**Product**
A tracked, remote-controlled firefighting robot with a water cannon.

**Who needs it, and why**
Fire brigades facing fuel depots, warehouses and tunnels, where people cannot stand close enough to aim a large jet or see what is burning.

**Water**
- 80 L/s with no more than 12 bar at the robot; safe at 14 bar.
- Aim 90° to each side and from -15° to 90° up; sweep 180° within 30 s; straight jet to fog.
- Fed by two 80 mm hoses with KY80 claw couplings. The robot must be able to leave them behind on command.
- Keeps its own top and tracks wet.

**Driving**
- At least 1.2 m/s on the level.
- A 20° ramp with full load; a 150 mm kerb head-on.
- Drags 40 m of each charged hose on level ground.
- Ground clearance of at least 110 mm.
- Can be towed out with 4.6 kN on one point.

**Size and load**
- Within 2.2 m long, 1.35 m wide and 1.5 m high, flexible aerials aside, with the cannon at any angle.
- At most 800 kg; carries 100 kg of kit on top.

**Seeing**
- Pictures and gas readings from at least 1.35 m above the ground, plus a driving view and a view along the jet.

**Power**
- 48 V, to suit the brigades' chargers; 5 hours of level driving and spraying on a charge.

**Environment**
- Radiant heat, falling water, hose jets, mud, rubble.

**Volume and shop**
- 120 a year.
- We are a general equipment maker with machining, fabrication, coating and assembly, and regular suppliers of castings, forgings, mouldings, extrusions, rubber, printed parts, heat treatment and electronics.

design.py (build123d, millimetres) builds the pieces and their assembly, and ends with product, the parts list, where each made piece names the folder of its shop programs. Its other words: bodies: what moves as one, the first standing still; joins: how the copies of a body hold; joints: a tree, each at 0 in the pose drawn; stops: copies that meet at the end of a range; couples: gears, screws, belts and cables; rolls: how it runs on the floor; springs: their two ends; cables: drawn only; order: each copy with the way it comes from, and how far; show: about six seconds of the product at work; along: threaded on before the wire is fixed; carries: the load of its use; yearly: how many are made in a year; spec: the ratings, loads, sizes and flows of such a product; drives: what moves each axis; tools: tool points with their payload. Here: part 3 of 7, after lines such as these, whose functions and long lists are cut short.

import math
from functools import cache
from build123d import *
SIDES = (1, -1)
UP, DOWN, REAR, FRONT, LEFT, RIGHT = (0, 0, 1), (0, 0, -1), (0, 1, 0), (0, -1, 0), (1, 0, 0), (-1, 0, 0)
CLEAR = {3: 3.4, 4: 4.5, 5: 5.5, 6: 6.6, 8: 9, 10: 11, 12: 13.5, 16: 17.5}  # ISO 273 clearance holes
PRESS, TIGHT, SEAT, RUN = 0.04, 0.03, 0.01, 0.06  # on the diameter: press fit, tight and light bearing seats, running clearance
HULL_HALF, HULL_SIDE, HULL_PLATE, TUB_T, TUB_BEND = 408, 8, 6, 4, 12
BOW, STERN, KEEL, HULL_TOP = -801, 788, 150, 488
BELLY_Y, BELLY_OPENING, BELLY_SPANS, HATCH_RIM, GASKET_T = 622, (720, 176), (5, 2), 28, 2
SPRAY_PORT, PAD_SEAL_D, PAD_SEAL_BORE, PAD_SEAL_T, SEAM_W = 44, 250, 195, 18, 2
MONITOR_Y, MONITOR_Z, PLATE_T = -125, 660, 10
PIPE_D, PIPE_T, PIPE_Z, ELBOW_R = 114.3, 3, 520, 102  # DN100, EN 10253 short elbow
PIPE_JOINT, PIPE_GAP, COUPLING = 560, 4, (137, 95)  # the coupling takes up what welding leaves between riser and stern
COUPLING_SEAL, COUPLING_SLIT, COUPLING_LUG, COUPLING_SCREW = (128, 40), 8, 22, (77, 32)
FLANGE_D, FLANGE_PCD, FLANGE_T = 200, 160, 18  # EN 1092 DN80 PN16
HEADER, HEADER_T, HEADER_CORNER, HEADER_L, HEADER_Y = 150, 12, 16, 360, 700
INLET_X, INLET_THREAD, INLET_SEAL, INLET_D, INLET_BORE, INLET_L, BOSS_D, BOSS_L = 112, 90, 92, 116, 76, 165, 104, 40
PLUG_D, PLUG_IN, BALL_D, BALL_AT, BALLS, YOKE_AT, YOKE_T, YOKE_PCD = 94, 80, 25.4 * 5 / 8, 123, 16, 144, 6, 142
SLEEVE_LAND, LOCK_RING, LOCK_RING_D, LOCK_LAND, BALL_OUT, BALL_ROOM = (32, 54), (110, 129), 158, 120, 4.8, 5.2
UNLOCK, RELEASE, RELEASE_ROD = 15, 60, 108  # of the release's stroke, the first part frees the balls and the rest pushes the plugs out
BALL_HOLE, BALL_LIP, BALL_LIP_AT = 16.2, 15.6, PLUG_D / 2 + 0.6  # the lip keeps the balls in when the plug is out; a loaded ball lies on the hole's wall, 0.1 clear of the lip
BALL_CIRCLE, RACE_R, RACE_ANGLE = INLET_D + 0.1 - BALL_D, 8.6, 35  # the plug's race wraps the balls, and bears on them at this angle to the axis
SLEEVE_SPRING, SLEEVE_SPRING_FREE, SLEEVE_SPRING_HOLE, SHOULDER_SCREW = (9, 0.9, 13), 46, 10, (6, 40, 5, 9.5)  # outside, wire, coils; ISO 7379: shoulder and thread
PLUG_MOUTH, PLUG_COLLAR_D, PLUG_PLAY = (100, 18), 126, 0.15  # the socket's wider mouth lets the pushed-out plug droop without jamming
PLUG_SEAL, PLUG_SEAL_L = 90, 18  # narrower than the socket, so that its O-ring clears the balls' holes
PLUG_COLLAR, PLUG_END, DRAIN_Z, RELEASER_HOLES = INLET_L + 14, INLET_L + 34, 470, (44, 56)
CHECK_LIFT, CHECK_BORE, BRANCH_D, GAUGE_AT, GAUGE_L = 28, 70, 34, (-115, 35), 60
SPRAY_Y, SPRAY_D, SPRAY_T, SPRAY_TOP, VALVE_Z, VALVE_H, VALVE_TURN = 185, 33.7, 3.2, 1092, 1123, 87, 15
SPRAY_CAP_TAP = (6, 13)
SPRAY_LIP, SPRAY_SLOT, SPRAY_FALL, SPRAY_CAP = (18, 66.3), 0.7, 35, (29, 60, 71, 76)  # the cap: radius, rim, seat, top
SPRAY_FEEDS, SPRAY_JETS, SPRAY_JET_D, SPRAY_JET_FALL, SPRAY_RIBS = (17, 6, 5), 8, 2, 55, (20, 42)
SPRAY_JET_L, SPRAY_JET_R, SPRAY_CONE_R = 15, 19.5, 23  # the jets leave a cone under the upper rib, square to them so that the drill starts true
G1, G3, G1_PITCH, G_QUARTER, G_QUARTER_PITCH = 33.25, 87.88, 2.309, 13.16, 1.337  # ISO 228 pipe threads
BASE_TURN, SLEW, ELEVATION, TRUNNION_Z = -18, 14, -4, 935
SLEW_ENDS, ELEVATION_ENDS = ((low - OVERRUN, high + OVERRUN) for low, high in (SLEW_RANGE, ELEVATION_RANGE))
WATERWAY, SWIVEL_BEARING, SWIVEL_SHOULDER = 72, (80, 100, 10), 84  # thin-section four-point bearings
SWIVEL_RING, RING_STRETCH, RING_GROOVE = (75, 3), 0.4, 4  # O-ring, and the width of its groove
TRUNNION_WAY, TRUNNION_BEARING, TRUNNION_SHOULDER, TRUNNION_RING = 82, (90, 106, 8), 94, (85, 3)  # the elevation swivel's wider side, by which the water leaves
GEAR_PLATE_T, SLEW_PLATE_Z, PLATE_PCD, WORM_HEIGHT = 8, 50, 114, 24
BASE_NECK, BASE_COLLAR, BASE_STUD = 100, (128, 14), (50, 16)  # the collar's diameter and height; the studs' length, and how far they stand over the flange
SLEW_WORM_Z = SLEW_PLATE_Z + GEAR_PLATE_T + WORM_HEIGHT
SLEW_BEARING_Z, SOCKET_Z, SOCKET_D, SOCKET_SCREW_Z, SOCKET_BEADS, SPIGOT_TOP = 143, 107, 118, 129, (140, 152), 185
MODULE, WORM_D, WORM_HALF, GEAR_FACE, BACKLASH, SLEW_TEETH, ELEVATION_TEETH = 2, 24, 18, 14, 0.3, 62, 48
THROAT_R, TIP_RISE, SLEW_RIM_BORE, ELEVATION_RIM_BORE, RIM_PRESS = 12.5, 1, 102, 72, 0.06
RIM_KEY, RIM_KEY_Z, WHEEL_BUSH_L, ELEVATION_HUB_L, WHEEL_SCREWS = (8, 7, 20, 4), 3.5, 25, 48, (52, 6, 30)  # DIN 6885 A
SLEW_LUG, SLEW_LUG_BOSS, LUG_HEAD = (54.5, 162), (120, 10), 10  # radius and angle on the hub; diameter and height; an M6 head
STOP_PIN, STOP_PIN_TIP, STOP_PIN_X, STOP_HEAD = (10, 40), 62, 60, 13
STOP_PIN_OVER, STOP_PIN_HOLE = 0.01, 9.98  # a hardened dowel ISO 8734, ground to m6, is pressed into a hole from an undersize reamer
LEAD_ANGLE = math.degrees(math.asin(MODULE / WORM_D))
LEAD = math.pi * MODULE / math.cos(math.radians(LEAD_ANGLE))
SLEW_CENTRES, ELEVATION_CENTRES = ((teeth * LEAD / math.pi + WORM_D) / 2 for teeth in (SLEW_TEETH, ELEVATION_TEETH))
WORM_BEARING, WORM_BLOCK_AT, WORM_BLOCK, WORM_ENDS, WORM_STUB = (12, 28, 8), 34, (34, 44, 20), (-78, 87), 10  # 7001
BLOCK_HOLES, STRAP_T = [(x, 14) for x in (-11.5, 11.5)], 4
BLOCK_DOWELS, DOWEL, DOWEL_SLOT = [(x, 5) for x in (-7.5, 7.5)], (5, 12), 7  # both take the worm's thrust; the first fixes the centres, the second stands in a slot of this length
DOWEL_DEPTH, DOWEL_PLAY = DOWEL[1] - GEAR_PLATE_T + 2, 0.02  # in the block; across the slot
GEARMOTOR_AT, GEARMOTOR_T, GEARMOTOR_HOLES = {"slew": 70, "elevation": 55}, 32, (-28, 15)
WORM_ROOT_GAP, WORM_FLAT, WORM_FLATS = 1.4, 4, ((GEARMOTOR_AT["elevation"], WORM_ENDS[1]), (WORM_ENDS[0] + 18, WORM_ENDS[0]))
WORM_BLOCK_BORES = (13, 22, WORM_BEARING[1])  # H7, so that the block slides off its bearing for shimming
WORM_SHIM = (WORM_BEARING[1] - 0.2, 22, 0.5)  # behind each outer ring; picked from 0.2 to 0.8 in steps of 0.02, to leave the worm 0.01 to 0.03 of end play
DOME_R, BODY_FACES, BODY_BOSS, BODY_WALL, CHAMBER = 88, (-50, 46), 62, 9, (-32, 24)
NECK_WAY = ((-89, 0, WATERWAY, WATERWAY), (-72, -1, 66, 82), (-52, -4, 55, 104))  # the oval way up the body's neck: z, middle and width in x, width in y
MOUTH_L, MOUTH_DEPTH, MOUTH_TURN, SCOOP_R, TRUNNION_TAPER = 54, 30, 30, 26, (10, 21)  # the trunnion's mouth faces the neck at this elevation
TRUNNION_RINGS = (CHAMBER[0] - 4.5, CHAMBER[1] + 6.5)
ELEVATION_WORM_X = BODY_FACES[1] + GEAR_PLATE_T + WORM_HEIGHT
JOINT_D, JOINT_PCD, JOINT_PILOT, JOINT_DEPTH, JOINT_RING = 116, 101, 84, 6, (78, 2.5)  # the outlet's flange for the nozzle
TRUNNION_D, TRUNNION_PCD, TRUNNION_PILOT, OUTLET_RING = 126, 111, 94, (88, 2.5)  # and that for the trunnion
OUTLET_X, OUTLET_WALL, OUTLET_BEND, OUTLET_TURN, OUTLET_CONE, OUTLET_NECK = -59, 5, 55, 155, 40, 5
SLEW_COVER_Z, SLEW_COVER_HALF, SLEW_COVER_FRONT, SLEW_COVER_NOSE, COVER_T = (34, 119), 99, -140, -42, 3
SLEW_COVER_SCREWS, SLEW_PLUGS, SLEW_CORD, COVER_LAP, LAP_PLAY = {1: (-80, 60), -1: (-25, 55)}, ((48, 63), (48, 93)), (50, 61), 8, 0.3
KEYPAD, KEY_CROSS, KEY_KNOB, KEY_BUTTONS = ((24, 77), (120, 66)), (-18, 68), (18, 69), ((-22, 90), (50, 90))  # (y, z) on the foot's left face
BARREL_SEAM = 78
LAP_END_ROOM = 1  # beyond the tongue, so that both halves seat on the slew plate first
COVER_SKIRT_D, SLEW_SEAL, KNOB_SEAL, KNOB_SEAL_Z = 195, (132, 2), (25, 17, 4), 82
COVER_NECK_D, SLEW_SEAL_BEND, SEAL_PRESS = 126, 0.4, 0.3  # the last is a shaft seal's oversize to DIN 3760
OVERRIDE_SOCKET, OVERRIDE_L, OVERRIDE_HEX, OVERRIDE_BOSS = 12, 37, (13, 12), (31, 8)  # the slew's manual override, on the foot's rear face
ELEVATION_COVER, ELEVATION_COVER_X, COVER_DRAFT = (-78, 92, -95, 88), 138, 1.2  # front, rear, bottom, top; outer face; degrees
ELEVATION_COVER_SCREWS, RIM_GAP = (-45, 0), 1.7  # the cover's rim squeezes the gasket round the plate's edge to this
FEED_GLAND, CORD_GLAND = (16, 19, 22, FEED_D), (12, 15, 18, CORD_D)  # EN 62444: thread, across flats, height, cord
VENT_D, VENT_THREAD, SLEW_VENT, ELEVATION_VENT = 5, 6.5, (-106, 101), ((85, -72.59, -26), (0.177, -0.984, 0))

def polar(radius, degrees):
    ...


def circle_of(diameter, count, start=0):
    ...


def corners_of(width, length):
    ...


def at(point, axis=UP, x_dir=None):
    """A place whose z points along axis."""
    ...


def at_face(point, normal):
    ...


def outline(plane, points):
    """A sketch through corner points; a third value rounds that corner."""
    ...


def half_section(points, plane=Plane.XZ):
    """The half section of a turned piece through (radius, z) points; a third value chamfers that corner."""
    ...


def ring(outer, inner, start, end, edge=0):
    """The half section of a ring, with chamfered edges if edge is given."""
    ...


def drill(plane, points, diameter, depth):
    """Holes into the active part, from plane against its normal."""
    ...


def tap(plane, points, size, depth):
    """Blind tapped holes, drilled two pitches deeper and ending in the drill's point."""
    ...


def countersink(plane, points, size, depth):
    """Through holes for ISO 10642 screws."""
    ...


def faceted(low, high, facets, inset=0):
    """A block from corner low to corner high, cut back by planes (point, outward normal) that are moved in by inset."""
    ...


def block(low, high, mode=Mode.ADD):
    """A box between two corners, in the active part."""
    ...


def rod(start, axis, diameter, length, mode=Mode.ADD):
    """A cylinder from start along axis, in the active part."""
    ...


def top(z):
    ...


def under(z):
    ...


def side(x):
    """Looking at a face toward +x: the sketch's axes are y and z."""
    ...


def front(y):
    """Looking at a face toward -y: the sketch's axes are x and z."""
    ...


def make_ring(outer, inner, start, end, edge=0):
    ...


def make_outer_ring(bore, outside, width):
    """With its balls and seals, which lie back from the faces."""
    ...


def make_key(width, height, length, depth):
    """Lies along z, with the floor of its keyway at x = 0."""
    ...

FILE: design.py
def make_riser_flange():
    """A weld-neck flange that narrows the bore to the monitor's; z = 0 is its face."""
    neck, thick, pipe = PIPE_Z + ELBOW_R - MONITOR_Z, -FLANGE_T, PIPE_D / 2
    with BuildPart() as flange:
        revolve(half_section([(pipe - PIPE_T, neck), (pipe, neck), (pipe + 9.8, thick - 4), (pipe + 9.8, thick), (FLANGE_D / 2, thick, 1), (FLANGE_D / 2, 0, 1),
                              (JOINT_PILOT / 2, 0, 0.5), (JOINT_PILOT / 2, -JOINT_DEPTH), (WATERWAY / 2, -JOINT_DEPTH), (WATERWAY / 2, -JOINT_DEPTH - 3)]), Axis.Z)
        drill(top(0), circle_of(FLANGE_PCD, 8, 22.5), 16, -thick)
    return flange.part


def make_elbow():
    """From its upper mouth at the origin, down and to the rear."""
    with BuildPart() as elbow:
        with BuildSketch():
            Circle(PIPE_D / 2)
            Circle(PIPE_D / 2 - PIPE_T, mode=Mode.SUBTRACT)
        revolve(axis=Axis((0, ELBOW_R, 0), LEFT), revolution_arc=90)
    return elbow.part


MAIN_PIPE_Y = (MONITOR_Y + ELBOW_R, PIPE_JOINT - PIPE_GAP / 2)


def make_main_pipe():
    with BuildPart() as pipe:
        rod((0, MAIN_PIPE_Y[0], 0), REAR, PIPE_D, MAIN_PIPE_Y[1] - MAIN_PIPE_Y[0])
        rod((0, MAIN_PIPE_Y[0], 0), REAR, PIPE_D - 2 * PIPE_T, MAIN_PIPE_Y[1] - MAIN_PIPE_Y[0], Mode.SUBTRACT)
        drill(top(PIPE_D / 2), [(0, SPRAY_Y)], BRANCH_D, 20)
    return pipe.part


def make_header_stub():
    return make_ring(PIPE_D, PIPE_D - 2 * PIPE_T, PIPE_GAP / 2, HEADER_Y - HEADER / 2 - PIPE_JOINT)


COUPLING_SEATS = [at((COUPLING_LUG, COUPLING_SCREW[0], s * COUPLING_SCREW[1]), LEFT) for s in SIDES]


def make_pipe_coupling():
    """A steel band round a rubber sleeve, with a grip ring at each end; two screws draw its lock bars together."""
    outside, half = COUPLING[0], COUPLING[1] / 2
    with BuildPart() as coupling:
        revolve(ring(outside, PIPE_D, -half, half, 1), Axis.Z)
        with BuildSketch():
            with Locations((0, COUPLING_SCREW[0] - 4)):
                RectangleRounded(2 * COUPLING_LUG, 26, 1)
        extrude(amount=half - 3, both=True)
        Cylinder(COUPLING_SEAL[0] / 2, COUPLING_SEAL[1], mode=Mode.SUBTRACT)
        Box(COUPLING_SLIT, outside, 2 * half, align=(Align.CENTER, Align.MIN, Align.CENTER), mode=Mode.SUBTRACT)
        for seat in COUPLING_SEATS:
            drill(Plane(seat), [(0, 0)], CLEAR[10], COUPLING_LUG)
            drill(Plane(seat), [(0, 0)], 10, 2 * COUPLING_LUG)
    return coupling.part


def make_pressure_sensor():
    with BuildPart() as sensor:
        revolve(half_section([(0, -HEADER_T), (G_QUARTER / 2, -HEADER_T), (G_QUARTER / 2, 0), (11, 0), (11, GAUGE_L - 12, 1), (7, GAUGE_L - 12), (7, GAUGE_L), (0, GAUGE_L)]), Axis.Z)
        with BuildSketch():
            RegularPolygon(12, 6, major_radius=False)
        extrude(amount=10)
    return sensor.part


def make_header():
    with BuildPart() as header:
        with BuildSketch(side(-HEADER_L / 2)):
            RectangleRounded(HEADER, HEADER, HEADER_CORNER)
            RectangleRounded(HEADER - 2 * HEADER_T, HEADER - 2 * HEADER_T, HEADER_CORNER - HEADER_T, mode=Mode.SUBTRACT)
        extrude(amount=HEADER_L)
        drill(front(-HEADER / 2), [(0, 0)], PIPE_D - 2 * PIPE_T, HEADER_T)
        drill(front(HEADER / 2 - HEADER_T), [(s * INLET_X, 0) for s in SIDES], BOSS_D + 0.4, HEADER_T)
        drill(front(HEADER / 2 - HEADER_T), [(0, DRAIN_Z - PIPE_Z)], G_QUARTER, HEADER_T)
        drill(front(-HEADER / 2), [GAUGE_AT], G_QUARTER, HEADER_T)
    return header.part


def make_header_cap():
    with BuildPart() as cap:
        with BuildSketch():
            RectangleRounded(HEADER - 8, HEADER - 8, HEADER_CORNER - 4)
        extrude(amount=HEADER_T)
    return cap.part


# Inlets: z runs rearward from the stern's outer face

def make_inlet_boss():
    face, thread, seal = -TUB_T, INLET_THREAD / 2, INLET_SEAL / 2
    shoulder = HEADER_Y + HEADER / 2 - STERN
    with BuildPart() as boss:
        revolve(half_section([(INLET_BORE / 2, face - BOSS_L, 1), (BOSS_D / 2, face - BOSS_L, 1), (BOSS_D / 2, shoulder), (INLET_D / 2, shoulder), (INLET_D / 2, face, 1), (seal, face, 1), (seal, face - 12), (thread, face - 12),
                              (thread, face - BOSS_L + 10), (thread + 0.5, face - BOSS_L + 10), (thread + 0.5, face - BOSS_L + 4), (INLET_BORE / 2, face - BOSS_L + 4)]), Axis.Z)
    return boss.part


def make_inlet_body():
    end, thread, seal, socket = 4 - TUB_T - BOSS_L + 0.5, INLET_THREAD / 2, (INLET_SEAL - 0.1) / 2, INLET_L - PLUG_IN
    mouth, step = PLUG_MOUTH[0] / 2, INLET_L - PLUG_MOUTH[1]
    with BuildPart() as body:
        revolve(half_section([(40, end, 0.5), (thread, end, 1.5), (thread, -21), (thread - 1.5, -21), (thread - 1.5, -15.5), (seal, -15.5, 0.5), (seal, -12), (seal - 2.3, -12), (seal - 2.3, -8), (seal, -8), (seal, 0),
                              (INLET_D / 2, 0, 0.5), (INLET_D / 2, INLET_L, 1), (mouth, INLET_L, 1.5), (mouth, step), (PLUG_D / 2, step - 4), (PLUG_D / 2, socket + PLUG_SEAL_L + 4),
                              (PLUG_SEAL / 2, socket + PLUG_SEAL_L), (PLUG_SEAL / 2, socket), (INLET_BORE / 2, socket), (INLET_BORE / 2, end + 60), (40, end + 60)]), Axis.Z)
        for x, y in circle_of(2, BALLS, 15):
            rod((0, 0, BALL_AT), (x, y, 0), BALL_LIP, INLET_D, Mode.SUBTRACT)
            rod((x * BALL_LIP_AT, y * BALL_LIP_AT, BALL_AT), (x, y, 0), BALL_HOLE, BALL_D, Mode.SUBTRACT)
        for x, y in circle_of(2, 2, 90):
            rod((x * INLET_D / 2, y * INLET_D / 2, 25), (-x, -y, 0), 8, 6, Mode.SUBTRACT)  # for the hook spanner
    return body.part


def make_check_valve_body():
    with BuildPart() as cage:
        revolve(half_section([(39.95, 0), (39.95, 60), (38, 60), (CHECK_BORE / 2, 40), (CHECK_BORE / 2, 0)]), Axis.Z)
        block((-38, -2, 6), (38, 2, 22))
        rod((0, 0, 6), UP, 14, 24)
        drill(top(30), [(0, 0)], 8.1, 24)
    return cage.part


def make_check_valve_disc():
    rim, collar = CHECK_BORE / 2 + 2.5, 30 + CHECK_LIFT
    with BuildPart() as disc:
        revolve(half_section([(0, -4), (rim, -4, 1), (rim, 0), (4, 0), (4, collar), (7, collar), (7, collar + 4, 2), (0, collar + 4)]), Axis.Z)
    return disc.part


YOKE_SCREWS, LOCK_RING_SCREWS = circle_of(YOKE_PCD, 4, 45), circle_of(YOKE_PCD, 4)


def make_release_sleeve():
    """It carries the lock ring, and keeps the freed balls in their holes. To couple a hose, a hand draws it back to the yoke against four springs (40 to 90 N), which then shut it."""
    bore, rim, (start, land), end = (INLET_D + 0.2) / 2, LOCK_RING_D / 2, SLEEVE_LAND, LOCK_RING[0]
    with BuildPart() as sleeve:
        revolve(half_section([(bore, start, 1), (rim - 11, start, 3), (rim - 11, end - 20), (rim, end - 20, 2), (rim, end, 0.5), (bore + BALL_ROOM, end), (bore + BALL_ROOM, land), (bore, land)]), Axis.Z)
        tap(top(end), YOKE_SCREWS + LOCK_RING_SCREWS, 5, 13)
    return sleeve.part


def make_lock_ring():
    """Its hardened land holds the balls in (390 N each and 2.35 GPa at 14 bar); moved rearward, it lets them out, and its ramp brings them back."""
    bore, rim, (start, end) = (INLET_D + 0.2) / 2, LOCK_RING_D / 2, LOCK_RING
    with BuildPart() as lock:
        revolve(half_section([(bore + BALL_ROOM, start), (rim, start, 0.5), (rim, end, 0.5), (bore, end, 0.5), (bore, LOCK_LAND)]), Axis.Z)
        drill(top(end), YOKE_SCREWS, SLEEVE_SPRING_HOLE, end - start)
        countersink(top(end), LOCK_RING_SCREWS, 5, end - start)
    return lock.part


def make_sleeve_spring():
    outside, wire, _ = SLEEVE_SPRING
    return make_ring(outside, outside - 2 * wire, 0, YOKE_AT - LOCK_RING[0])


def make_shoulder_screw():
    shoulder, length, size, thread = SHOULDER_SCREW
    with BuildPart() as screw:
        revolve(half_section([(0, -length - thread), (size / 2, -length - thread, 0.5), (size / 2, -length), (shoulder / 2, -length), (shoulder / 2, 0), (5, 0), (5, 4.5, 0.5), (0, 4.5)]), Axis.Z)
        with BuildSketch(top(4.5)):
            RegularPolygon(1.5, 6, major_radius=False)
        extrude(amount=-2.5, mode=Mode.SUBTRACT)
    return screw.part


def make_release_yoke():
    """It draws the sleeves back by their shoulder screws. Once the balls are free, it meets the plugs' collars and pushes them out of their seals. It floats on the actuator's screw until that is tightened."""
    with BuildPart() as yoke:
        with BuildSketch():
            SlotCenterToCenter(2 * INLET_X, LOCK_RING_D + 2)
        extrude(amount=YOKE_T)
        drill(top(YOKE_T), [(s * INLET_X, 0) for s in SIDES], INLET_D + 2, YOKE_T)
        drill(top(YOKE_T), [(s * INLET_X + x, y) for s in SIDES for x, y in YOKE_SCREWS], CLEAR[6], YOKE_T)
        drill(top(YOKE_T), [(0, 0)], CLEAR[10], YOKE_T)
    return yoke.part


RACE_CENTRE = [middle + shift for middle, shift in zip((BALL_CIRCLE / 2, BALL_AT), polar(RACE_R - BALL_D / 2 - 0.05, 90 - RACE_ANGLE))]  # radius, z

def make_hose_plug():
    """Its outer end is a male ISO 228 G3 thread for the hose's coupling. Its hardened race bears on the balls (680 N each and 1.6 GPa at 14 bar), and cams them out when they are free."""
    (plug, nose, mouth), collar, start, step = ((d - PLUG_PLAY) / 2 for d in (PLUG_D, PLUG_SEAL, PLUG_MOUTH[0])), PLUG_COLLAR_D / 2, INLET_L - PLUG_IN + 0.5, INLET_L - PLUG_MOUTH[1] + 2
    with BuildPart() as coupling:
        revolve(half_section([(INLET_BORE / 2, start, 1), (nose, start, 2), (nose, start + 7), (nose - 2.3, start + 7), (nose - 2.3, start + 11), (nose, start + 11), (nose, start + PLUG_SEAL_L + 1), (plug, start + PLUG_SEAL_L + 5),
                              (plug, step - 4), (mouth, step), (mouth, INLET_L + 0.5), (collar, INLET_L + 0.5, 0.5), (collar, PLUG_COLLAR, 1),
                              (42, PLUG_COLLAR), (42, PLUG_COLLAR + 4.5), (G3 / 2, PLUG_COLLAR + 4.5), (G3 / 2, PLUG_END, 1.5), (INLET_BORE / 2, PLUG_END, 0.5)]), Axis.Z)
        with Locations((0, 0, RACE_CENTRE[1])):
            Torus(RACE_CENTRE[0], RACE_R, mode=Mode.SUBTRACT)
        for x, y in circle_of(2, 2, 90):
            rod((x * collar, y * collar, INLET_L + 7), (-x, -y, 0), 8, 6, Mode.SUBTRACT)  # for the hook spanner
    return coupling.part


def make_hose_coupling():
    """z = 0 is the gasket that the plug's end bears on."""
    with BuildPart() as coupling:
        revolve(half_section([(G3 / 2, -19), (51, -19, 1), (51, 2), (63, 2, 2), (63, 24, 2), (52, 24), (52, 18), (57, 18), (57, 10), (44, 10), (44, 24), (INLET_BORE / 2, 24), (INLET_BORE / 2, 0), (G3 / 2, 0)]), Axis.Z)
        for s in SIDES:
            extrude(outline(front(-12), [(s * x, z) for x, z in ((46, 8), (50, 8), (50, 31), (55, 31), (55, 36), (46, 36))]), -24)  # claw
    return coupling.part


def make_release_actuator():
    with BuildPart() as actuator:
        with BuildSketch():
            RectangleRounded(58, 70, 6)
        extrude(amount=6)
        rod((0, 0, 0), UP, 46, YOKE_AT - 10)
        drill(top(YOKE_AT), [(0, 0)], 16.1, RELEASE_ROD + 2)
        drill(top(6), corners_of(*RELEASER_HOLES), CLEAR[6], 6)
    return actuator.part


def push_rod(diameter, length, thread):
    """An actuator's rod; its tapped end is at the origin."""
    with BuildPart() as ram:
        rod((0, 0, 0), DOWN, diameter, length)
        drill(top(0), [(0, 0)], thread, 2.5 * thread)
    return ram.part


def make_drain_valve():
    """Its long tail passes the stern; z = 0 is the header's wall."""
    out = STERN - HEADER_Y - HEADER / 2 + 1
    with BuildPart() as valve:
        rod((0, 0, -HEADER_T), UP, G_QUARTER, HEADER_T + out)
        with BuildSketch(top(out)):
            RegularPolygon(10.5, 6, major_radius=False)
        extrude(amount=34)
        block((-4, 0, out + 14), (4, -20, out + 22))
        block((-14, -16, out + 15), (14, -22, out + 21))
    return valve.part


# Cooling spray

def make_spray_union():
    """A compression fitting; z = 0 is the pipe's end."""
    with BuildPart() as union:
        revolve(half_section([(SPRAY_D / 2, -20), (27, -20, 2), (27, -8), (22, 15), (G1 / 2, 15), (G1 / 2, VALVE_Z - SPRAY_TOP + 16, 1), (12.5, VALVE_Z - SPRAY_TOP + 16), (12.5, 0), (SPRAY_D / 2, 0)]), Axis.Z)
        for s in SIDES:
            extrude(outline(front(-2.5), [(s * 21, 12), (s * 26, 12), (s * 33, -18), (s * 21, -18)]), -5)
    return union.part


def make_spray_valve():
    with BuildPart() as valve:
        with BuildSketch():
            RegularPolygon(20, 6, major_radius=False)
        extrude(amount=VALVE_H)
        rod((-28, 0, 38), LEFT, 40, 40)
        with BuildSketch(side(10)):
            with Locations((0, 40)):
                RectangleRounded(58, 62, 12)
        extrude(amount=32)
        rod((42, 0, 40), LEFT, 36, 5)
        rod((42, 0, 40), LEFT, 20, 67)  # the core tube
        rod((109, 0, 40), LEFT, 10, 9)
        for y, z in corners_of(40, 44):
            rod((42, y, 40 + z), LEFT, 9, 5)
        drill(top(VALVE_H), [(0, 0)], 25, VALVE_H)
        drill(top(VALVE_H), [(0, 0)], G1, 18)
        drill(under(0), [(0, 0)], G1, 18)
    return valve.part


def make_valve_coil():
    with BuildPart() as coil:
        rod((47, 0, 40), LEFT, 56, 62)
        rod((88, 0, 40), DOWN, 24, 40)
        rod((88, 0, 0), DOWN, 20, 11)
        rod((90, -20, 40), FRONT, 10, 8)
        drill(front(-28), [(90, 40)], 4, 8)
        rod((47, 0, 40), LEFT, 20, 62, Mode.SUBTRACT)
    return coil.part


def make_coil_nut():
    """The cap nut of the coil's cable gland."""
    with BuildPart() as nut:
        with BuildSketch():
            RegularPolygon(13, 6, major_radius=False)
        extrude(amount=14)
        drill(under(0), [(0, 0)], 20, 11)
    return nut.part


def make_valve_cap():
    with BuildPart() as cap:
        revolve(half_section([(5, 0), (28, 0), (28, 5, 2), (9, 5), (9, 14, 1), (5, 14), (5, 20), (0, 20), (0, 11), (5, 11)]), Axis.Z)
    return cap.part


def jet_cone(radius):
    """The height of the cone under the spray head's upper rib."""
    return SPRAY_RIBS[1] - (SPRAY_CONE_R - radius) / math.tan(math.radians(SPRAY_JET_FALL))


SPRAY_JET_HOLES = [((*polar(SPRAY_JET_R, turn), jet_cone(SPRAY_JET_R)), (*polar(-inward, turn), up))  # mouth, direction
                   for turn in range(0, 360, 360 // SPRAY_JETS) for inward, up in [polar(1, SPRAY_JET_FALL)]]


def make_spray_head():
    """Under its cap a ring slot throws a cone of water over hood and tracks; steeper jets wet the deck and the monitor."""
    (neck, lip), seat = SPRAY_LIP, SPRAY_CAP[2]
    roots = [(neck, SPRAY_RIBS[0])], [(r, jet_cone(r)) for r in (neck, SPRAY_CONE_R)]
    ribs = [p for z, root in zip(SPRAY_RIBS, roots) for p in (*root, (24, z), (24, z + 5), (neck, z + 5))]
    with BuildPart() as head:
        revolve(half_section([(12, -16, 0.5), (G1 / 2, -16, 1.5), (G1 / 2, -4), (15, -4), (15, 0), (21, 0), (21, 14), (neck, 14), *ribs, (neck, lip), (5.5, lip), (5.5, seat), (0, seat), (0, 53), (12, 53)]), Axis.Z)
        tap(top(seat), [(0, 0)], *SPRAY_CAP_TAP)
        drill(top(lip), circle_of(*SPRAY_FEEDS[:2]), SPRAY_FEEDS[2], 15)
        for mouth, inward in SPRAY_JET_HOLES:
            rod(Vector(mouth) - Vector(inward), inward, SPRAY_JET_D, SPRAY_JET_L + 1, Mode.SUBTRACT)
    return head.part


def make_spray_cap():
    radius, rim, seat, high = SPRAY_CAP
    cone = lambda z: (SPRAY_LIP[0] + (SPRAY_LIP[1] + SPRAY_SLOT - z) / math.tan(math.radians(SPRAY_FALL)), z)
    with BuildPart() as cap:
        revolve(half_section([(0, seat), cone(seat), cone(rim), (radius, rim), (radius, high, 3), (0, high)]), Axis.Z)
        countersink(top(high), [(0, 0)], 6, high - seat)
    return cap.part


def make_spray_pipe():
    return make_ring(SPRAY_D, SPRAY_D - 2 * SPRAY_T, 0, SPRAY_TOP - PIPE_Z - PIPE_D / 2 + 8)


# Monitor: base and slew drive; z = 0 is the riser's face

# Hard stops: screw heads on the two gear plates, which a screw head under the slew hub and a pin in the elevation hub meet
LUG_ANGLE = math.degrees(math.acos((SLEW_LUG[0] ** 2 + PLATE_PCD ** 2 / 4 - LUG_HEAD ** 2) / (SLEW_LUG[0] * PLATE_PCD)))
PIN_ANGLE = math.degrees(math.asin((STOP_PIN[0] + STOP_HEAD) / PLATE_PCD))
SLEW_STOPS = [polar(PLATE_PCD / 2, SLEW_LUG[1] - BASE_TURN + end - s * LUG_ANGLE) for end, s in zip(SLEW_ENDS, SIDES)]
ELEVATION_STOPS = [polar(PLATE_PCD / 2, 180 - end + s * PIN_ANGLE) for end, s in zip(ELEVATION_ENDS, SIDES)]


def o_ring_groove(o_ring, middle, before, after):
    floor, (start, end) = (o_ring[0] + RING_STRETCH) / 2, (middle - s * RING_GROOVE / 2 for s in SIDES)
    return [(before, start), (floor, start), (floor, end), (after, end)]


def make_monitor_base():
    """The slew wheel runs on its shank, 60 below the two bearings, and shares the recoil's moment with them."""
    land, pilot, clip = SWIVEL_BEARING[0] / 2 - SEAT / 2, (JOINT_PILOT - 0.1) / 2, SLEW_BEARING_Z + 2 * SWIVEL_BEARING[2]
    plate_top, shank, collar, neck = SLEW_PLATE_Z + GEAR_PLATE_T, (SWIVEL_SHOULDER - 0.08) / 2, BASE_COLLAR[0] / 2, SLEW_PLATE_Z - BASE_COLLAR[1]
    with BuildPart() as base:
        revolve(half_section([(WATERWAY / 2, 2 - JOINT_DEPTH, 0.5), (pilot, 2 - JOINT_DEPTH, 0.5), (pilot, 0), (FLANGE_D / 2, 0, 1), (FLANGE_D / 2, FLANGE_T, 2), (BASE_NECK / 2, FLANGE_T), (BASE_NECK / 2, neck),
                              (collar, neck), (collar, SLEW_PLATE_Z, 0.5), (47.9, SLEW_PLATE_Z), (47.9, plate_top, 0.5),
                              (shank, plate_top), (shank, SLEW_BEARING_Z), (land, SLEW_BEARING_Z), (land, clip), (38.25, clip), (38.25, clip + 2.65), (land, clip + 2.65),
                              *o_ring_groove(SWIVEL_RING, SPIGOT_TOP - 8, land, land), (land, SPIGOT_TOP, 1.5), (WATERWAY / 2, SPIGOT_TOP, 1)]), Axis.Z)
        drill(top(FLANGE_T), circle_of(FLANGE_PCD, 8, 22.5), CLEAR[16], FLANGE_T)
        drill(top(SLEW_PLATE_Z), circle_of(PLATE_PCD, 4, 45) + SLEW_STOPS, 6, BASE_COLLAR[1])
    return base.part


def worm_holes(centres, drive, way):
    """Where worm blocks (M5), their dowels and the gearmotor (M4) stand on a gear plate: the worm lies along y at x = centres, and its motor toward way."""
    blocks, dowels = ([(centres + x, s * (WORM_BLOCK_AT + z)) for s in SIDES for x, z in holes] for holes in (BLOCK_HOLES, BLOCK_DOWELS))
    return blocks, dowels, [(centres + x, way * (GEARMOTOR_AT[drive] + GEARMOTOR_T / 2)) for x in GEARMOTOR_HOLES]


def make_slew_plate():
    edge, (blocks, dowels, motor) = SLEW_COVER_HALF - COVER_T, worm_holes(SLEW_CENTRES, "slew", -1)
    with BuildPart() as plate:
        extrude(outline(Plane.XY, [(edge, 70, 6), (-edge, 70, 6), (-edge, -40, 6), (25, -106, 10), (edge, -106, 6)]), GEAR_PLATE_T)
        drill(top(GEAR_PLATE_T), [(0, 0)], 96, GEAR_PLATE_T)
        drill(top(GEAR_PLATE_T), SLEW_STOPS, CLEAR[6] - 0.4, GEAR_PLATE_T)
        countersink(top(GEAR_PLATE_T), circle_of(PLATE_PCD, 4, 45), 6, GEAR_PLATE_T)
        drill(top(GEAR_PLATE_T), blocks, 5, GEAR_PLATE_T)
        drill(top(GEAR_PLATE_T), dowels, DOWEL[0], GEAR_PLATE_T)
        drill(top(GEAR_PLATE_T), motor, 4, GEAR_PLATE_T)
        for s in SIDES:
            tap(at_face((s * edge, 0, GEAR_PLATE_T / 2), (s, 0, 0)), [(y, 0) for y in SLEW_COVER_SCREWS[s]], 4, 10)
    return plate.part


def throat_shift(z):
    """How far a worm wheel's teeth stand out at z from its middle, to wrap the worm."""
    return THROAT_R - math.sqrt(THROAT_R ** 2 - z ** 2)


def gear_section(teeth, z):
    """A worm wheel's section at z, with a tooth on +x: involute, 20 degrees, right-handed at the worm's lead angle."""
    pitch, shift = teeth * LEAD / math.pi / 2, throat_shift(z)
    pressure = math.atan(math.tan(math.radians(20)) * LEAD / math.pi / MODULE)
    involute = lambda r: math.tan(a := math.acos(min(pitch * math.cos(pressure) / r, 1))) - a
    half = lambda r: math.degrees(((LEAD - BACKLASH) / 4 + shift * math.tan(pressure)) / pitch + involute(pitch) - involute(r))
    root, tip = pitch - 1.25 * MODULE + shift, pitch + MODULE + TIP_RISE * (2 * z / GEAR_FACE) ** 2
    with BuildLine() as profile:
        for middle in (360 * k / teeth for k in range(teeth)):
            rise, fall = ([polar(r, middle + s * half(r)) for r in (root, (root + tip) / 2, tip)] for s in (-1, 1))
            ThreePointArc(*rise)
            Line(rise[2], fall[2])
            ThreePointArc(*fall[::-1])
            Line(fall[0], polar(root, middle + 360 / teeth - half(root)))
    return Pos(0, 0, z) * Rot(0, 0, math.degrees(z * math.tan(math.radians(LEAD_ANGLE)) / pitch)) * profile.wire()


def make_worm_wheel(teeth, bore):
    """A throated wheel about z = 0: its teeth lie on the worm along a line."""
    with BuildPart() as wheel:
        add(Solid.make_loft([gear_section(teeth, s * GEAR_FACE / 2) for s in (-1, 0, 1)]))
        with BuildSketch():
            Circle(bore / 2)
            Rectangle(bore / 2 + 3.3, RIM_KEY[0], align=(Align.MIN, Align.CENTER))
        extrude(amount=GEAR_FACE, both=True, mode=Mode.SUBTRACT)
    return wheel.part


def rim_key(bore):
    """Where the key lies in the hub of a wheel of that bore."""
    return Pos(bore / 2 - RIM_KEY[3], 0, RIM_KEY_Z)


SOCKET_SCREWS = circle_of(2, 6, 15)


def make_slew_hub():
    """Its lower end is a greased bush on the base's shank."""
    neck, seat, boss, face = (SWIVEL_BEARING[1] - 0.06) / 2, (SLEW_RIM_BORE + RIM_PRESS) / 2, SLEW_LUG_BOSS[0] / 2, GEAR_FACE / 2
    bush, low, end, key_end = SWIVEL_SHOULDER / 2, -face - SLEW_LUG_BOSS[1], SLEW_BEARING_Z - SLEW_WORM_Z, RIM_KEY_Z + RIM_KEY[2] / 2 + 2.5
    with BuildPart() as hub:
        revolve(half_section([(bush, low, 0.5), (boss, low, 0.5), (boss, -face), (seat, -face), (seat, key_end, 0.5), (neck, key_end), (neck, end, 0.5), (46.5, end), (46.5, end - 3),
                              (bush + 0.5, end - 3), (bush + 0.5, low + WHEEL_BUSH_L), (bush, low + WHEEL_BUSH_L)]), Axis.Z)
        add(rim_key(SLEW_RIM_BORE) * make_key(*RIM_KEY), mode=Mode.SUBTRACT)
        drill(top(-face), [polar(*SLEW_LUG)], 6, SLEW_LUG_BOSS[1])
        for x, y in SOCKET_SCREWS:
            rod((0, 0, SOCKET_SCREW_Z - SLEW_WORM_Z), (x, y, 0), 6, neck + 1, Mode.SUBTRACT)
    return hub.part


def make_elevation_hub():
    start, seat = BODY_FACES[1] - ELEVATION_WORM_X, (ELEVATION_RIM_BORE + RIM_PRESS) / 2
    end = start + ELEVATION_HUB_L
    with BuildPart() as hub:
        revolve(half_section([(10, start), (SWIVEL_SHOULDER / 2, start, 0.5), (SWIVEL_SHOULDER / 2, -GEAR_FACE / 2), (seat, -GEAR_FACE / 2), (seat, end, 1), (10, end)]), Axis.Z)
        add(rim_key(ELEVATION_RIM_BORE) * make_key(*RIM_KEY), mode=Mode.SUBTRACT)
        drill(top(end), circle_of(*WHEEL_SCREWS), CLEAR[8], ELEVATION_HUB_L)
        rod((-STOP_PIN_TIP, 0, STOP_PIN_X - ELEVATION_WORM_X), LEFT, STOP_PIN_HOLE, STOP_PIN_TIP, Mode.SUBTRACT)
    return hub.part


def worm_groove():
    """One turn of the worm's groove, from +x on: 40 degrees, right-handed."""
    root, crest = WORM_D / 2 - 1.25 * MODULE, WORM_D / 2 + MODULE + 0.5
    wide = WORM_ROOT_GAP / 2 + (crest - root) * math.tan(math.radians(20))
    groove = outline(Plane.XZ, [(root, -WORM_ROOT_GAP / 2), (crest, -wide), (crest, wide), (root, WORM_ROOT_GAP / 2)])
    return Solid.sweep(groove.face(), Wire([Edge.make_helix(LEAD, LEAD, WORM_D / 2)]), is_frenet=True)


def worm_blank():
    """The thread runs out on a 45 degree cone at each end, so that it ends blunt."""
    crest, neck, journal, stub = WORM_D / 2 + MODULE, 8.4, (WORM_BEARING[0] + SEAT) / 2, (WORM_STUB - 0.03) / 2
    cone = [(r, WORM_HALF + WORM_D / 2 - r) for r in (crest, neck)]
    half = lambda end: [*cone, (neck, WORM_BLOCK_AT), (journal, WORM_BLOCK_AT), (journal, WORM_BLOCK_AT + 9, 0.5), (stub, WORM_BLOCK_AT + 9), (stub, end, 0.5), (0, end)]
    with BuildPart(mode=Mode.PRIVATE) as blank:
        revolve(half_section([(p[0], -p[1], *p[2:]) for p in half(-WORM_ENDS[0])[::-1]] + half(WORM_ENDS[1])), Axis.Z)
        tap(under(WORM_ENDS[0]), [(0, 0)], 4, 10)
    return blank.part


def make_worm():
    with BuildPart() as worm:
        add(worm_blank())
        for turn in range(-4, 4):
            add(Pos(0, 0, (turn + 0.5) * LEAD) * worm_groove(), mode=Mode.SUBTRACT)
        for shoulder, end in WORM_FLATS:
            block((WORM_FLAT, -5, shoulder), (6, 5, end), Mode.SUBTRACT)
    return worm.part


def make_worm_bearing(ring_of):
    """A ring of the worm's bearing."""
    bore, outside, width = WORM_BEARING
    outer = ring_of is make_outer_ring
    with BuildPart() as bearing:
        add(ring_of(*WORM_BEARING))
        with Locations((0, 0, width / 2)):
            Torus((bore + outside) / 4, 2.3 if outer else 2.35, mode=Mode.ADD if outer else Mode.SUBTRACT)
    return bearing.part


def make_worm_block():
    wide, high, long = WORM_BLOCK
    with BuildPart() as pillow:
        block((-wide / 2, -WORM_HEIGHT, 0), (wide / 2, high - WORM_HEIGHT, long))
        for diameter, depth in zip(WORM_BLOCK_BORES, (long, WORM_BEARING[2] + 1.5, WORM_BEARING[2] + WORM_SHIM[2])):
            drill(under(0), [(0, 0)], diameter, depth)
        drill(front(-WORM_HEIGHT), BLOCK_HOLES, CLEAR[5], high)
        drill(front(-WORM_HEIGHT), BLOCK_DOWELS[:1], DOWEL[0], DOWEL_DEPTH)
        with BuildSketch(front(-WORM_HEIGHT)):
            with Locations(BLOCK_DOWELS[1]):
                SlotOverall(DOWEL_SLOT, DOWEL[0] + DOWEL_PLAY)
        extrude(amount=-DOWEL_DEPTH, mode=Mode.SUBTRACT)
        chamfer(pillow.faces().sort_by(Axis.Z)[0].inner_wires()[0].edges(), 0.5)
    return pillow.part


def make_worm_strap():
    """Ties the tops of a worm's two blocks together against its thrust."""
    with BuildPart() as strap:
        with BuildSketch():
            RectangleRounded(WORM_BLOCK[0] + 4, 2 * (WORM_BLOCK_AT + WORM_BLOCK[2] + 2), 3)
        extrude(amount=STRAP_T)
        drill(top(STRAP_T), worm_holes(0, "slew", 1)[0], CLEAR[5], STRAP_T)
    return strap.part


def make_gearmotor():
    """A bevel gear motor with a hollow output on z; it stands on y = -WORM_HEIGHT."""
    with BuildPart() as motor:
        with BuildSketch():
            with Locations((-9, -2)):
                RectangleRounded(58, 44, 4)
        extrude(amount=GEARMOTOR_T)
        rod((-38, 0, GEARMOTOR_T / 2), RIGHT, 36, 66)
        drill(top(GEARMOTOR_T), [(0, 0)], 18.1, GEARMOTOR_T)
        drill(top(GEARMOTOR_T - 9.95), [(0, 0)], 25, GEARMOTOR_T - 19.9)
        drill(front(-WORM_HEIGHT), [(x, GEARMOTOR_T / 2) for x in GEARMOTOR_HOLES], CLEAR[4], 44)
    return motor.part


def make_gearmotor_output():
    with BuildPart() as hub:
        revolve(ring(18, WORM_STUB, 0, GEARMOTOR_T), Axis.Z)
        revolve(ring(24, WORM_STUB, 10, GEARMOTOR_T - 10), Axis.Z)
        block((WORM_FLAT + 0.03, -4, 0), (6, 4, GEARMOTOR_T))
    return hub.part


def slew_cover_form(inset):
    """The foot's black box: round on the right, square on the left, with the motor's barrel across the front and a skirt round the flange's nuts."""
    low, high, half = SLEW_COVER_Z[0] + inset, SLEW_COVER_Z[1] - inset, SLEW_COVER_HALF - inset
    barrel = (high - low) / 2 - 1
    with BuildPart(mode=Mode.PRIVATE) as form:
        extrude(outline(top(low), [(half, half, 14 - inset), (-half, half, 28 - inset), (-half, -60 + inset / 2, 30 - inset), (SLEW_COVER_NOSE + inset, -98), (half, -98)]), high - low)
        extrude(outline(side(SLEW_COVER_NOSE + inset), [(-90, low), (-90, high), (SLEW_COVER_FRONT + inset, high, barrel), (SLEW_COVER_FRONT + inset, low, barrel)]), half - SLEW_COVER_NOSE - inset)
        rod((0, 0, low), DOWN, COVER_SKIRT_D - 2 * inset, low - FLANGE_T - 2 + inset)
    return form.part


OVERRIDE_FACE = at((SLEW_CENTRES, SLEW_COVER_HALF + 1, SLEW_WORM_Z), REAR)


@cache
def slew_cover():
    with BuildPart() as cover:
        add(slew_cover_form(0))
        add(slew_cover_form(COVER_T), mode=Mode.SUBTRACT)
        drill(top(SLEW_COVER_Z[1]), [(0, 0)], COVER_NECK_D, COVER_T)
        drill(top(SLEW_COVER_Z[1]), [SLEW_CORD], FEED_GLAND[0] + 0.5, COVER_T)
        face = side(SLEW_COVER_HALF)
        with BuildSketch(face):
            with Locations(KEYPAD[0]):
                RectangleRounded(*KEYPAD[1], 6)
            with Locations((SLEW_COVER_SCREWS[1][1], SLEW_PLATE_Z + GEAR_PLATE_T / 2)):
                Circle(5, mode=Mode.SUBTRACT)
        extrude(amount=-0.8, mode=Mode.SUBTRACT)  # the keypad's recess
        with BuildSketch(face.offset(-1)):
            with Locations(KEY_CROSS):
                for turn in (0, 90):
                    SlotOverall(28, 8, rotation=turn)
            with Locations(*KEY_BUTTONS):
                Circle(4)
        extrude(amount=2.5)  # its keys and knob are part of the cover
        rod((SLEW_COVER_HALF - 1, *KEY_KNOB), LEFT, 26, 7)
        block((SLEW_COVER_HALF - 1, -72, 47), (SLEW_COVER_HALF + 6, -63, 115))
        block((SLEW_COVER_HALF - 1, -72, 47), (SLEW_COVER_HALF + 6, -42, 67))
        add(faceted((BARREL_SEAM, -150, 0), (BARREL_SEAM + 1.5, -72, 150), []) - slew_cover_form(0.8), mode=Mode.SUBTRACT)
        for s in SIDES:
            drill(at_face((s * SLEW_COVER_HALF, 0, SLEW_PLATE_Z + GEAR_PLATE_T / 2), (s, 0, 0)), [(y, 0) for y in SLEW_COVER_SCREWS[s]], CLEAR[4], COVER_T)
        drill(front(SLEW_COVER_HALF - COVER_T), SLEW_PLUGS, 16.4, COVER_T)
        drill(face, [SLEW_VENT], CLEAR[VENT_D], COVER_T)
        rod(OVERRIDE_FACE.position, FRONT, *OVERRIDE_BOSS)
        drill(Plane(OVERRIDE_FACE), [(0, 0)], KNOB_SEAL[0], KNOB_SEAL[2])
        drill(Plane(OVERRIDE_FACE), [(0, 0)], KNOB_SEAL[1] + 2, OVERRIDE_BOSS[1])
    return cover.part


def make_left_slew_cover():
    """The box parts in the middle, so that it comes off sideways; this half has the tongue of the lap."""
    with BuildPart() as cover:
        add(slew_cover())
        split(bisect_by=side(-COVER_LAP), keep=Keep.TOP)
        add(faceted((-COVER_LAP, -150, 0), (0, 150, 150), []) - slew_cover_form((COVER_T + LAP_PLAY) / 2), mode=Mode.SUBTRACT)
    return cover.part


def make_right_slew_cover():
    with BuildPart() as cover:
        add(slew_cover())
        split(bisect_by=side(-SEAM_W), keep=Keep.BOTTOM)
        add(slew_cover_form((COVER_T - LAP_PLAY) / 2).split(side(-COVER_LAP - LAP_END_ROOM), Keep.TOP), mode=Mode.SUBTRACT)
    return cover.part


def make_cover_sealant():
    """It fills the groove over the lap's tongue, and the gap between the skirt and the base's flange."""
    with BuildPart() as bead:
        add(slew_cover())
        block((-SEAM_W, -150, 0), (0, 150, 150), Mode.INTERSECT)
        add(slew_cover_form((COVER_T + LAP_PLAY) / 2), mode=Mode.SUBTRACT)
        revolve(ring(COVER_SKIRT_D, COVER_SKIRT_D - 2 * COVER_T, FLANGE_T, FLANGE_T + SEAM_W), Axis.Z)
    return bead.part


def override_socket():
    """It takes the worm's end, and drives it by its flat."""
    half = WORM_STUB / 2
    return outline(Plane.XY, [(-half, -half, half), (WORM_FLAT + 0.03, -half, 2), (WORM_FLAT + 0.03, half, 2), (-half, half, half)])


def make_override_stub():
    """A 13 mm spanner or crank on it traverses the jet without power, with 5 N m at most; z = 0 is the worm's end."""
    flats, high = OVERRIDE_HEX
    with BuildPart() as stub:
        revolve(ring(KNOB_SEAL[1], CLEAR[4], -OVERRIDE_SOCKET, OVERRIDE_L - high), Axis.Z)
        chamfer(stub.edges().group_by(Axis.Z)[0].sort_by(SortBy.LENGTH)[-1], 1.5)
        with BuildSketch(top(OVERRIDE_L)):
            RegularPolygon(flats / 2, 6, major_radius=False)
            Circle(CLEAR[4] / 2, mode=Mode.SUBTRACT)
        extrude(amount=-high)
        extrude(override_socket(), -OVERRIDE_SOCKET, mode=Mode.SUBTRACT)
    return stub.part


def make_slew_seal():
    """Turns with the body. The top of the foot's box bends its rim up, so that it wipes with 25 N."""
    return make_ring(SLEW_SEAL[0], SOCKET_D, 0, SLEW_SEAL[1])


def make_knob_seal():
    outside, bore, wide = KNOB_SEAL
    return make_ring(outside + SEAL_PRESS, bore, 0, wide)


def make_monitor_plug():
    with BuildPart() as plug:
        revolve(half_section([(0, -9), (8, -9), (8, 0), (9.5, 0), (9.5, 20, 3), (0, 20)]), Axis.Z)
        with BuildSketch():
            RegularPolygon(10, 6, major_radius=False)
        extrude(amount=5)
    return plug.part


# Monitor: body and elevation drive; the origin is where the two axes cross

SOCKET_LOW, SLEW_SEAT = (z + MONITOR_Z - TRUNNION_Z for z in (SOCKET_Z, SLEW_BEARING_Z + 2 * SWIVEL_BEARING[2]))
ALONG_X = Plane((0, 0, 0), x_dir=UP, z_dir=REAR)  # half sections about the elevation axis: (radius, x)


def dome(radius, ends, stock=0):
    """The swelling round the trunnion, out to two bosses."""
    with BuildSketch(ALONG_X) as profile:
        with BuildLine():
            ThreePointArc((BODY_BOSS, ends[0] + 2), (radius, 12), (radius - 6, ends[1] - 8))
            Polyline((radius - 6, ends[1] - 8), (BODY_BOSS + 4, ends[1] - 1), (BODY_BOSS + 3, ends[1] + stock), (0, ends[1] + stock), (0, ends[0] - stock), (BODY_BOSS - 1, ends[0] - stock), (BODY_BOSS, ends[0] + 2))
        make_face()
    return profile.sketch


def body_casting(stock=0):
    """The body's outside, with stock on its three faces."""
    beads = [(SOCKET_D / 2 + out, z + up + MONITOR_Z - TRUNNION_Z) for z in SOCKET_BEADS for out, up in ((0, -4), (2, -1.5), (2, 1.5), (0, 4))]
    with BuildPart(mode=Mode.PRIVATE) as casting:
        revolve(dome(DOME_R, BODY_FACES, stock), Axis.X)
        revolve(half_section([(0, SOCKET_LOW - stock), (SOCKET_D / 2, SOCKET_LOW - stock), *beads, (SOCKET_D / 2, SLEW_SEAT + 8), (SOCKET_D / 2 - 3, SLEW_SEAT + 12), (SOCKET_D / 2 - 3, SLEW_SEAT + 22), (51, -70), (44, -58), (0, -58)]), Axis.Z)
    return casting.part


def body_core(stock=0, prints=0):
    """The chamber round the trunnion and the three ways into it, less stock. The neck's way widens all the way up; the cone leads the far O-ring in."""
    near, far, room = TRUNNION_BEARING[0] / 2 - stock, SWIVEL_BEARING[0] / 2 - stock, DOME_R - BODY_WALL
    with BuildPart(mode=Mode.PRIVATE) as core:
        for z, x, wide, long in NECK_WAY:
            with BuildSketch(top(z)):
                with Locations((x, 0)):
                    Ellipse(long / 2, wide / 2, rotation=90)
        loft(ruled=True)
        revolve(outline(ALONG_X, [(0, BODY_FACES[0] - prints), (near, BODY_FACES[0] - prints), (near, CHAMBER[0]), (room - 12, CHAMBER[0], 10), (room, 0, 30), (room, CHAMBER[1] + 5, 10), (far + 6, CHAMBER[1] - 1), (far, CHAMBER[1] + 5), (far, BODY_FACES[1] + prints), (0, BODY_FACES[1] + prints)]), Axis.X)
        revolve(half_section([(0, SOCKET_LOW - prints), (SWIVEL_BEARING[1] / 2 - 3, SOCKET_LOW - prints), (SWIVEL_BEARING[1] / 2 - 3, SLEW_SEAT - 3), (WATERWAY / 2, SLEW_SEAT + 11), (WATERWAY / 2, NECK_WAY[0][0]), (0, NECK_WAY[0][0])]), Axis.Z)
    return core.part


SEAL_PLAY, RELIEF_D, RELIEF = 0.2, 93, 1.5
SEAL_BORE = SWIVEL_BEARING[0] + SEAL_PLAY
BODY_SEATS = ((BODY_FACES[0], RIGHT, TRUNNION_BEARING, 101), (BODY_FACES[1], LEFT, SWIVEL_BEARING, RELIEF_D))  # face, the way out of it, bearing, relief
SOCKET_BORES = ((SWIVEL_BEARING[1], SLEW_SEAT), (RELIEF_D, SLEW_SEAT + 4), (SEAL_BORE, SPIGOT_TOP + 1 + MONITOR_Z - TRUNNION_Z))  # diameter, floor

BODY_LEAD_INS = [  # mouth, the way out of it, bore, chamfer
    *[((x, 0, 0), out, bearing[1] - SEAT, 0.5) for x, out, bearing, _ in BODY_SEATS], ((BODY_FACES[0] + TRUNNION_BEARING[2] + RELIEF, 0, 0), RIGHT, TRUNNION_BEARING[0] + SEAL_PLAY, 1),
    ((0, 0, SOCKET_LOW), DOWN, SWIVEL_BEARING[1], 1), ((0, 0, SOCKET_BORES[1][1]), DOWN, SEAL_BORE, 1),
]


def lead_in(mouth, out, bore, size):
    """A chamfer at the mouth of a bore in the active part."""
    with Locations(at(mouth, out)):
        Cone(bore / 2, bore / 2 + size, size, align=(Align.CENTER, Align.CENTER, Align.MAX), mode=Mode.SUBTRACT)


def make_monitor_body():
    with BuildPart() as body:
        add(body_casting())
        add(body_core(3, 5), mode=Mode.SUBTRACT)
        for x, out, (bore, outside, wide), relief in BODY_SEATS:
            for diameter, depth in ((bore + SEAL_PLAY, abs(x)), (relief, wide + RELIEF), (outside - SEAT, wide)):  # the seat is K7
                rod((x, 0, 0), -Vector(out), diameter, depth, Mode.SUBTRACT)
        for diameter, end in SOCKET_BORES:
            rod((0, 0, SOCKET_LOW), UP, diameter, end - SOCKET_LOW, Mode.SUBTRACT)
        for mouth in BODY_LEAD_INS:
            lead_in(*mouth)
        block((BODY_FACES[1], -DOME_R, ELEVATION_COVER[2] - 1), (DOME_R, DOME_R, 0), Mode.SUBTRACT)
        tap(side(BODY_FACES[1]), circle_of(PLATE_PCD, 4, 45), 6, 10)
        tap(side(BODY_FACES[1]), ELEVATION_STOPS, 8, 11)
        for x, y in SOCKET_SCREWS:
            countersink(Plane((x * SOCKET_D / 2, y * SOCKET_D / 2, SOCKET_SCREW_Z + MONITOR_Z - TRUNNION_Z), z_dir=(x, y, 0)), [(0, 0)], 6, 14)
    return body.part

def make_trunnion():
    """z is the elevation axis. The water enters by one wide mouth toward -y, and the domed floor sweeps it round to the flange."""
    near_seat, near_land, far_seat = (TRUNNION_BEARING[0] + SEAT) / 2, (TRUNNION_BEARING[0] - 0.1) / 2, (SWIVEL_BEARING[0] + SEAT) / 2
    bore, pilot, start, flange, end = TRUNNION_WAY / 2, (TRUNNION_PILOT - 0.1) / 2, OUTLET_X - JOINT_DEPTH + 2, BODY_FACES[0] - 1, BODY_FACES[1]
    with BuildPart() as tube:
        revolve(half_section([(0, start), (pilot, start, 0.5), (pilot, OUTLET_X), (TRUNNION_D / 2, OUTLET_X, 0.5), (TRUNNION_D / 2, flange, 0.5), (TRUNNION_SHOULDER / 2, flange), (TRUNNION_SHOULDER / 2, BODY_FACES[0]), (near_seat, BODY_FACES[0]),
                              *o_ring_groove(TRUNNION_RING, TRUNNION_RINGS[0], near_seat, near_land), *zip((near_land, far_seat), TRUNNION_TAPER), *o_ring_groove(SWIVEL_RING, TRUNNION_RINGS[1], far_seat, far_seat),
                              (far_seat, end, 1.5), (9.95, end), (9.95, end + 8, 1), (0, end + 8)]), Axis.Z)
        revolve(outline(Plane.XZ, [(0, start), (bore, start), (bore, CHAMBER[1], SCOOP_R), (0, CHAMBER[1])]), Axis.Z, mode=Mode.SUBTRACT)
        lead_in((0, 0, start), DOWN, TRUNNION_WAY, 0.5)
        block((-DOME_R, MOUTH_DEPTH - TRUNNION_BEARING[0] / 2, CHAMBER[0]), (DOME_R, -DOME_R, CHAMBER[0] + MOUTH_L), Mode.SUBTRACT)
        countersink(top(flange), circle_of(TRUNNION_PCD, 4, 45 - MOUTH_TURN), 6, flange - OUTLET_X)
        tap(top(end), circle_of(*WHEEL_SCREWS[:2], WHEEL_SCREWS[2] - MOUTH_TURN), 8, 14.5)
    return tube.part


def make_elevation_plate():
    """x points to the rear and y up; it holds the outer bearing in."""
    (fore, aft, _, _), (blocks, dowels, motor), inset = ELEVATION_COVER, worm_holes(ELEVATION_CENTRES, "elevation", -1), COVER_T + RIM_GAP
    with BuildPart() as plate:
        extrude(elevation_outline(Plane.XY, inset), GEAR_PLATE_T)
        drill(top(GEAR_PLATE_T), [(0, 0)], 94, GEAR_PLATE_T)
        drill(top(GEAR_PLATE_T), ELEVATION_STOPS, CLEAR[8], GEAR_PLATE_T)
        countersink(top(GEAR_PLATE_T), circle_of(PLATE_PCD, 4, 45), 6, GEAR_PLATE_T)
        drill(top(GEAR_PLATE_T), blocks, 5, GEAR_PLATE_T)
        drill(top(GEAR_PLATE_T), dowels, DOWEL[0], GEAR_PLATE_T)
        drill(top(GEAR_PLATE_T), motor, 4, GEAR_PLATE_T)
        for x, s in ((fore + inset, -1), (aft - inset, 1)):
            tap(at_face((x, 0, GEAR_PLATE_T / 2), (s, 0, 0)), [(y, 0) for y in ELEVATION_COVER_SCREWS], 4, 8.5)
    return plate.part


def make_elevation_gasket():
    """A band stuck round the plate's edge."""
    with BuildPart() as band:
        extrude(elevation_outline(Plane.XY, COVER_T + RIM_GAP - GASKET_T), GEAR_PLATE_T)
        extrude(elevation_outline(Plane.XY, COVER_T + RIM_GAP), GEAR_PLATE_T, mode=Mode.SUBTRACT)
        drill(side(ELEVATION_COVER[1]), [(y, GEAR_PLATE_T / 2) for y in ELEVATION_COVER_SCREWS], 4, ELEVATION_COVER[1] - ELEVATION_COVER[0])
    return band.part


def elevation_outline(plane, inset, taper=0):
    fore, aft, low, high = ELEVATION_COVER
    return outline(plane, [(fore + inset + taper, low + inset, 18 - inset), (aft - inset, low + inset, 14 - inset), (aft - inset, high - inset - taper / 2, 20 - inset), (fore + inset + taper, high - inset - taper / 2, 74 - inset - 2 * taper)])


def elevation_cover_form(inset):
    rim, seam, draft = BODY_FACES[1], BODY_FACES[1] + GEAR_PLATE_T + 2, math.tan(math.radians(COVER_DRAFT))
    with BuildPart(mode=Mode.PRIVATE) as form:
        loft([elevation_outline(side(x), inset + draft * (x - rim), taper) for x, taper in ((rim - inset, 0), (seam, 0), (ELEVATION_COVER_X - inset, 13))], ruled=True)
        fillet(form.faces().sort_by(Axis.X)[-1].edges(), 12 - inset)
    return form.part
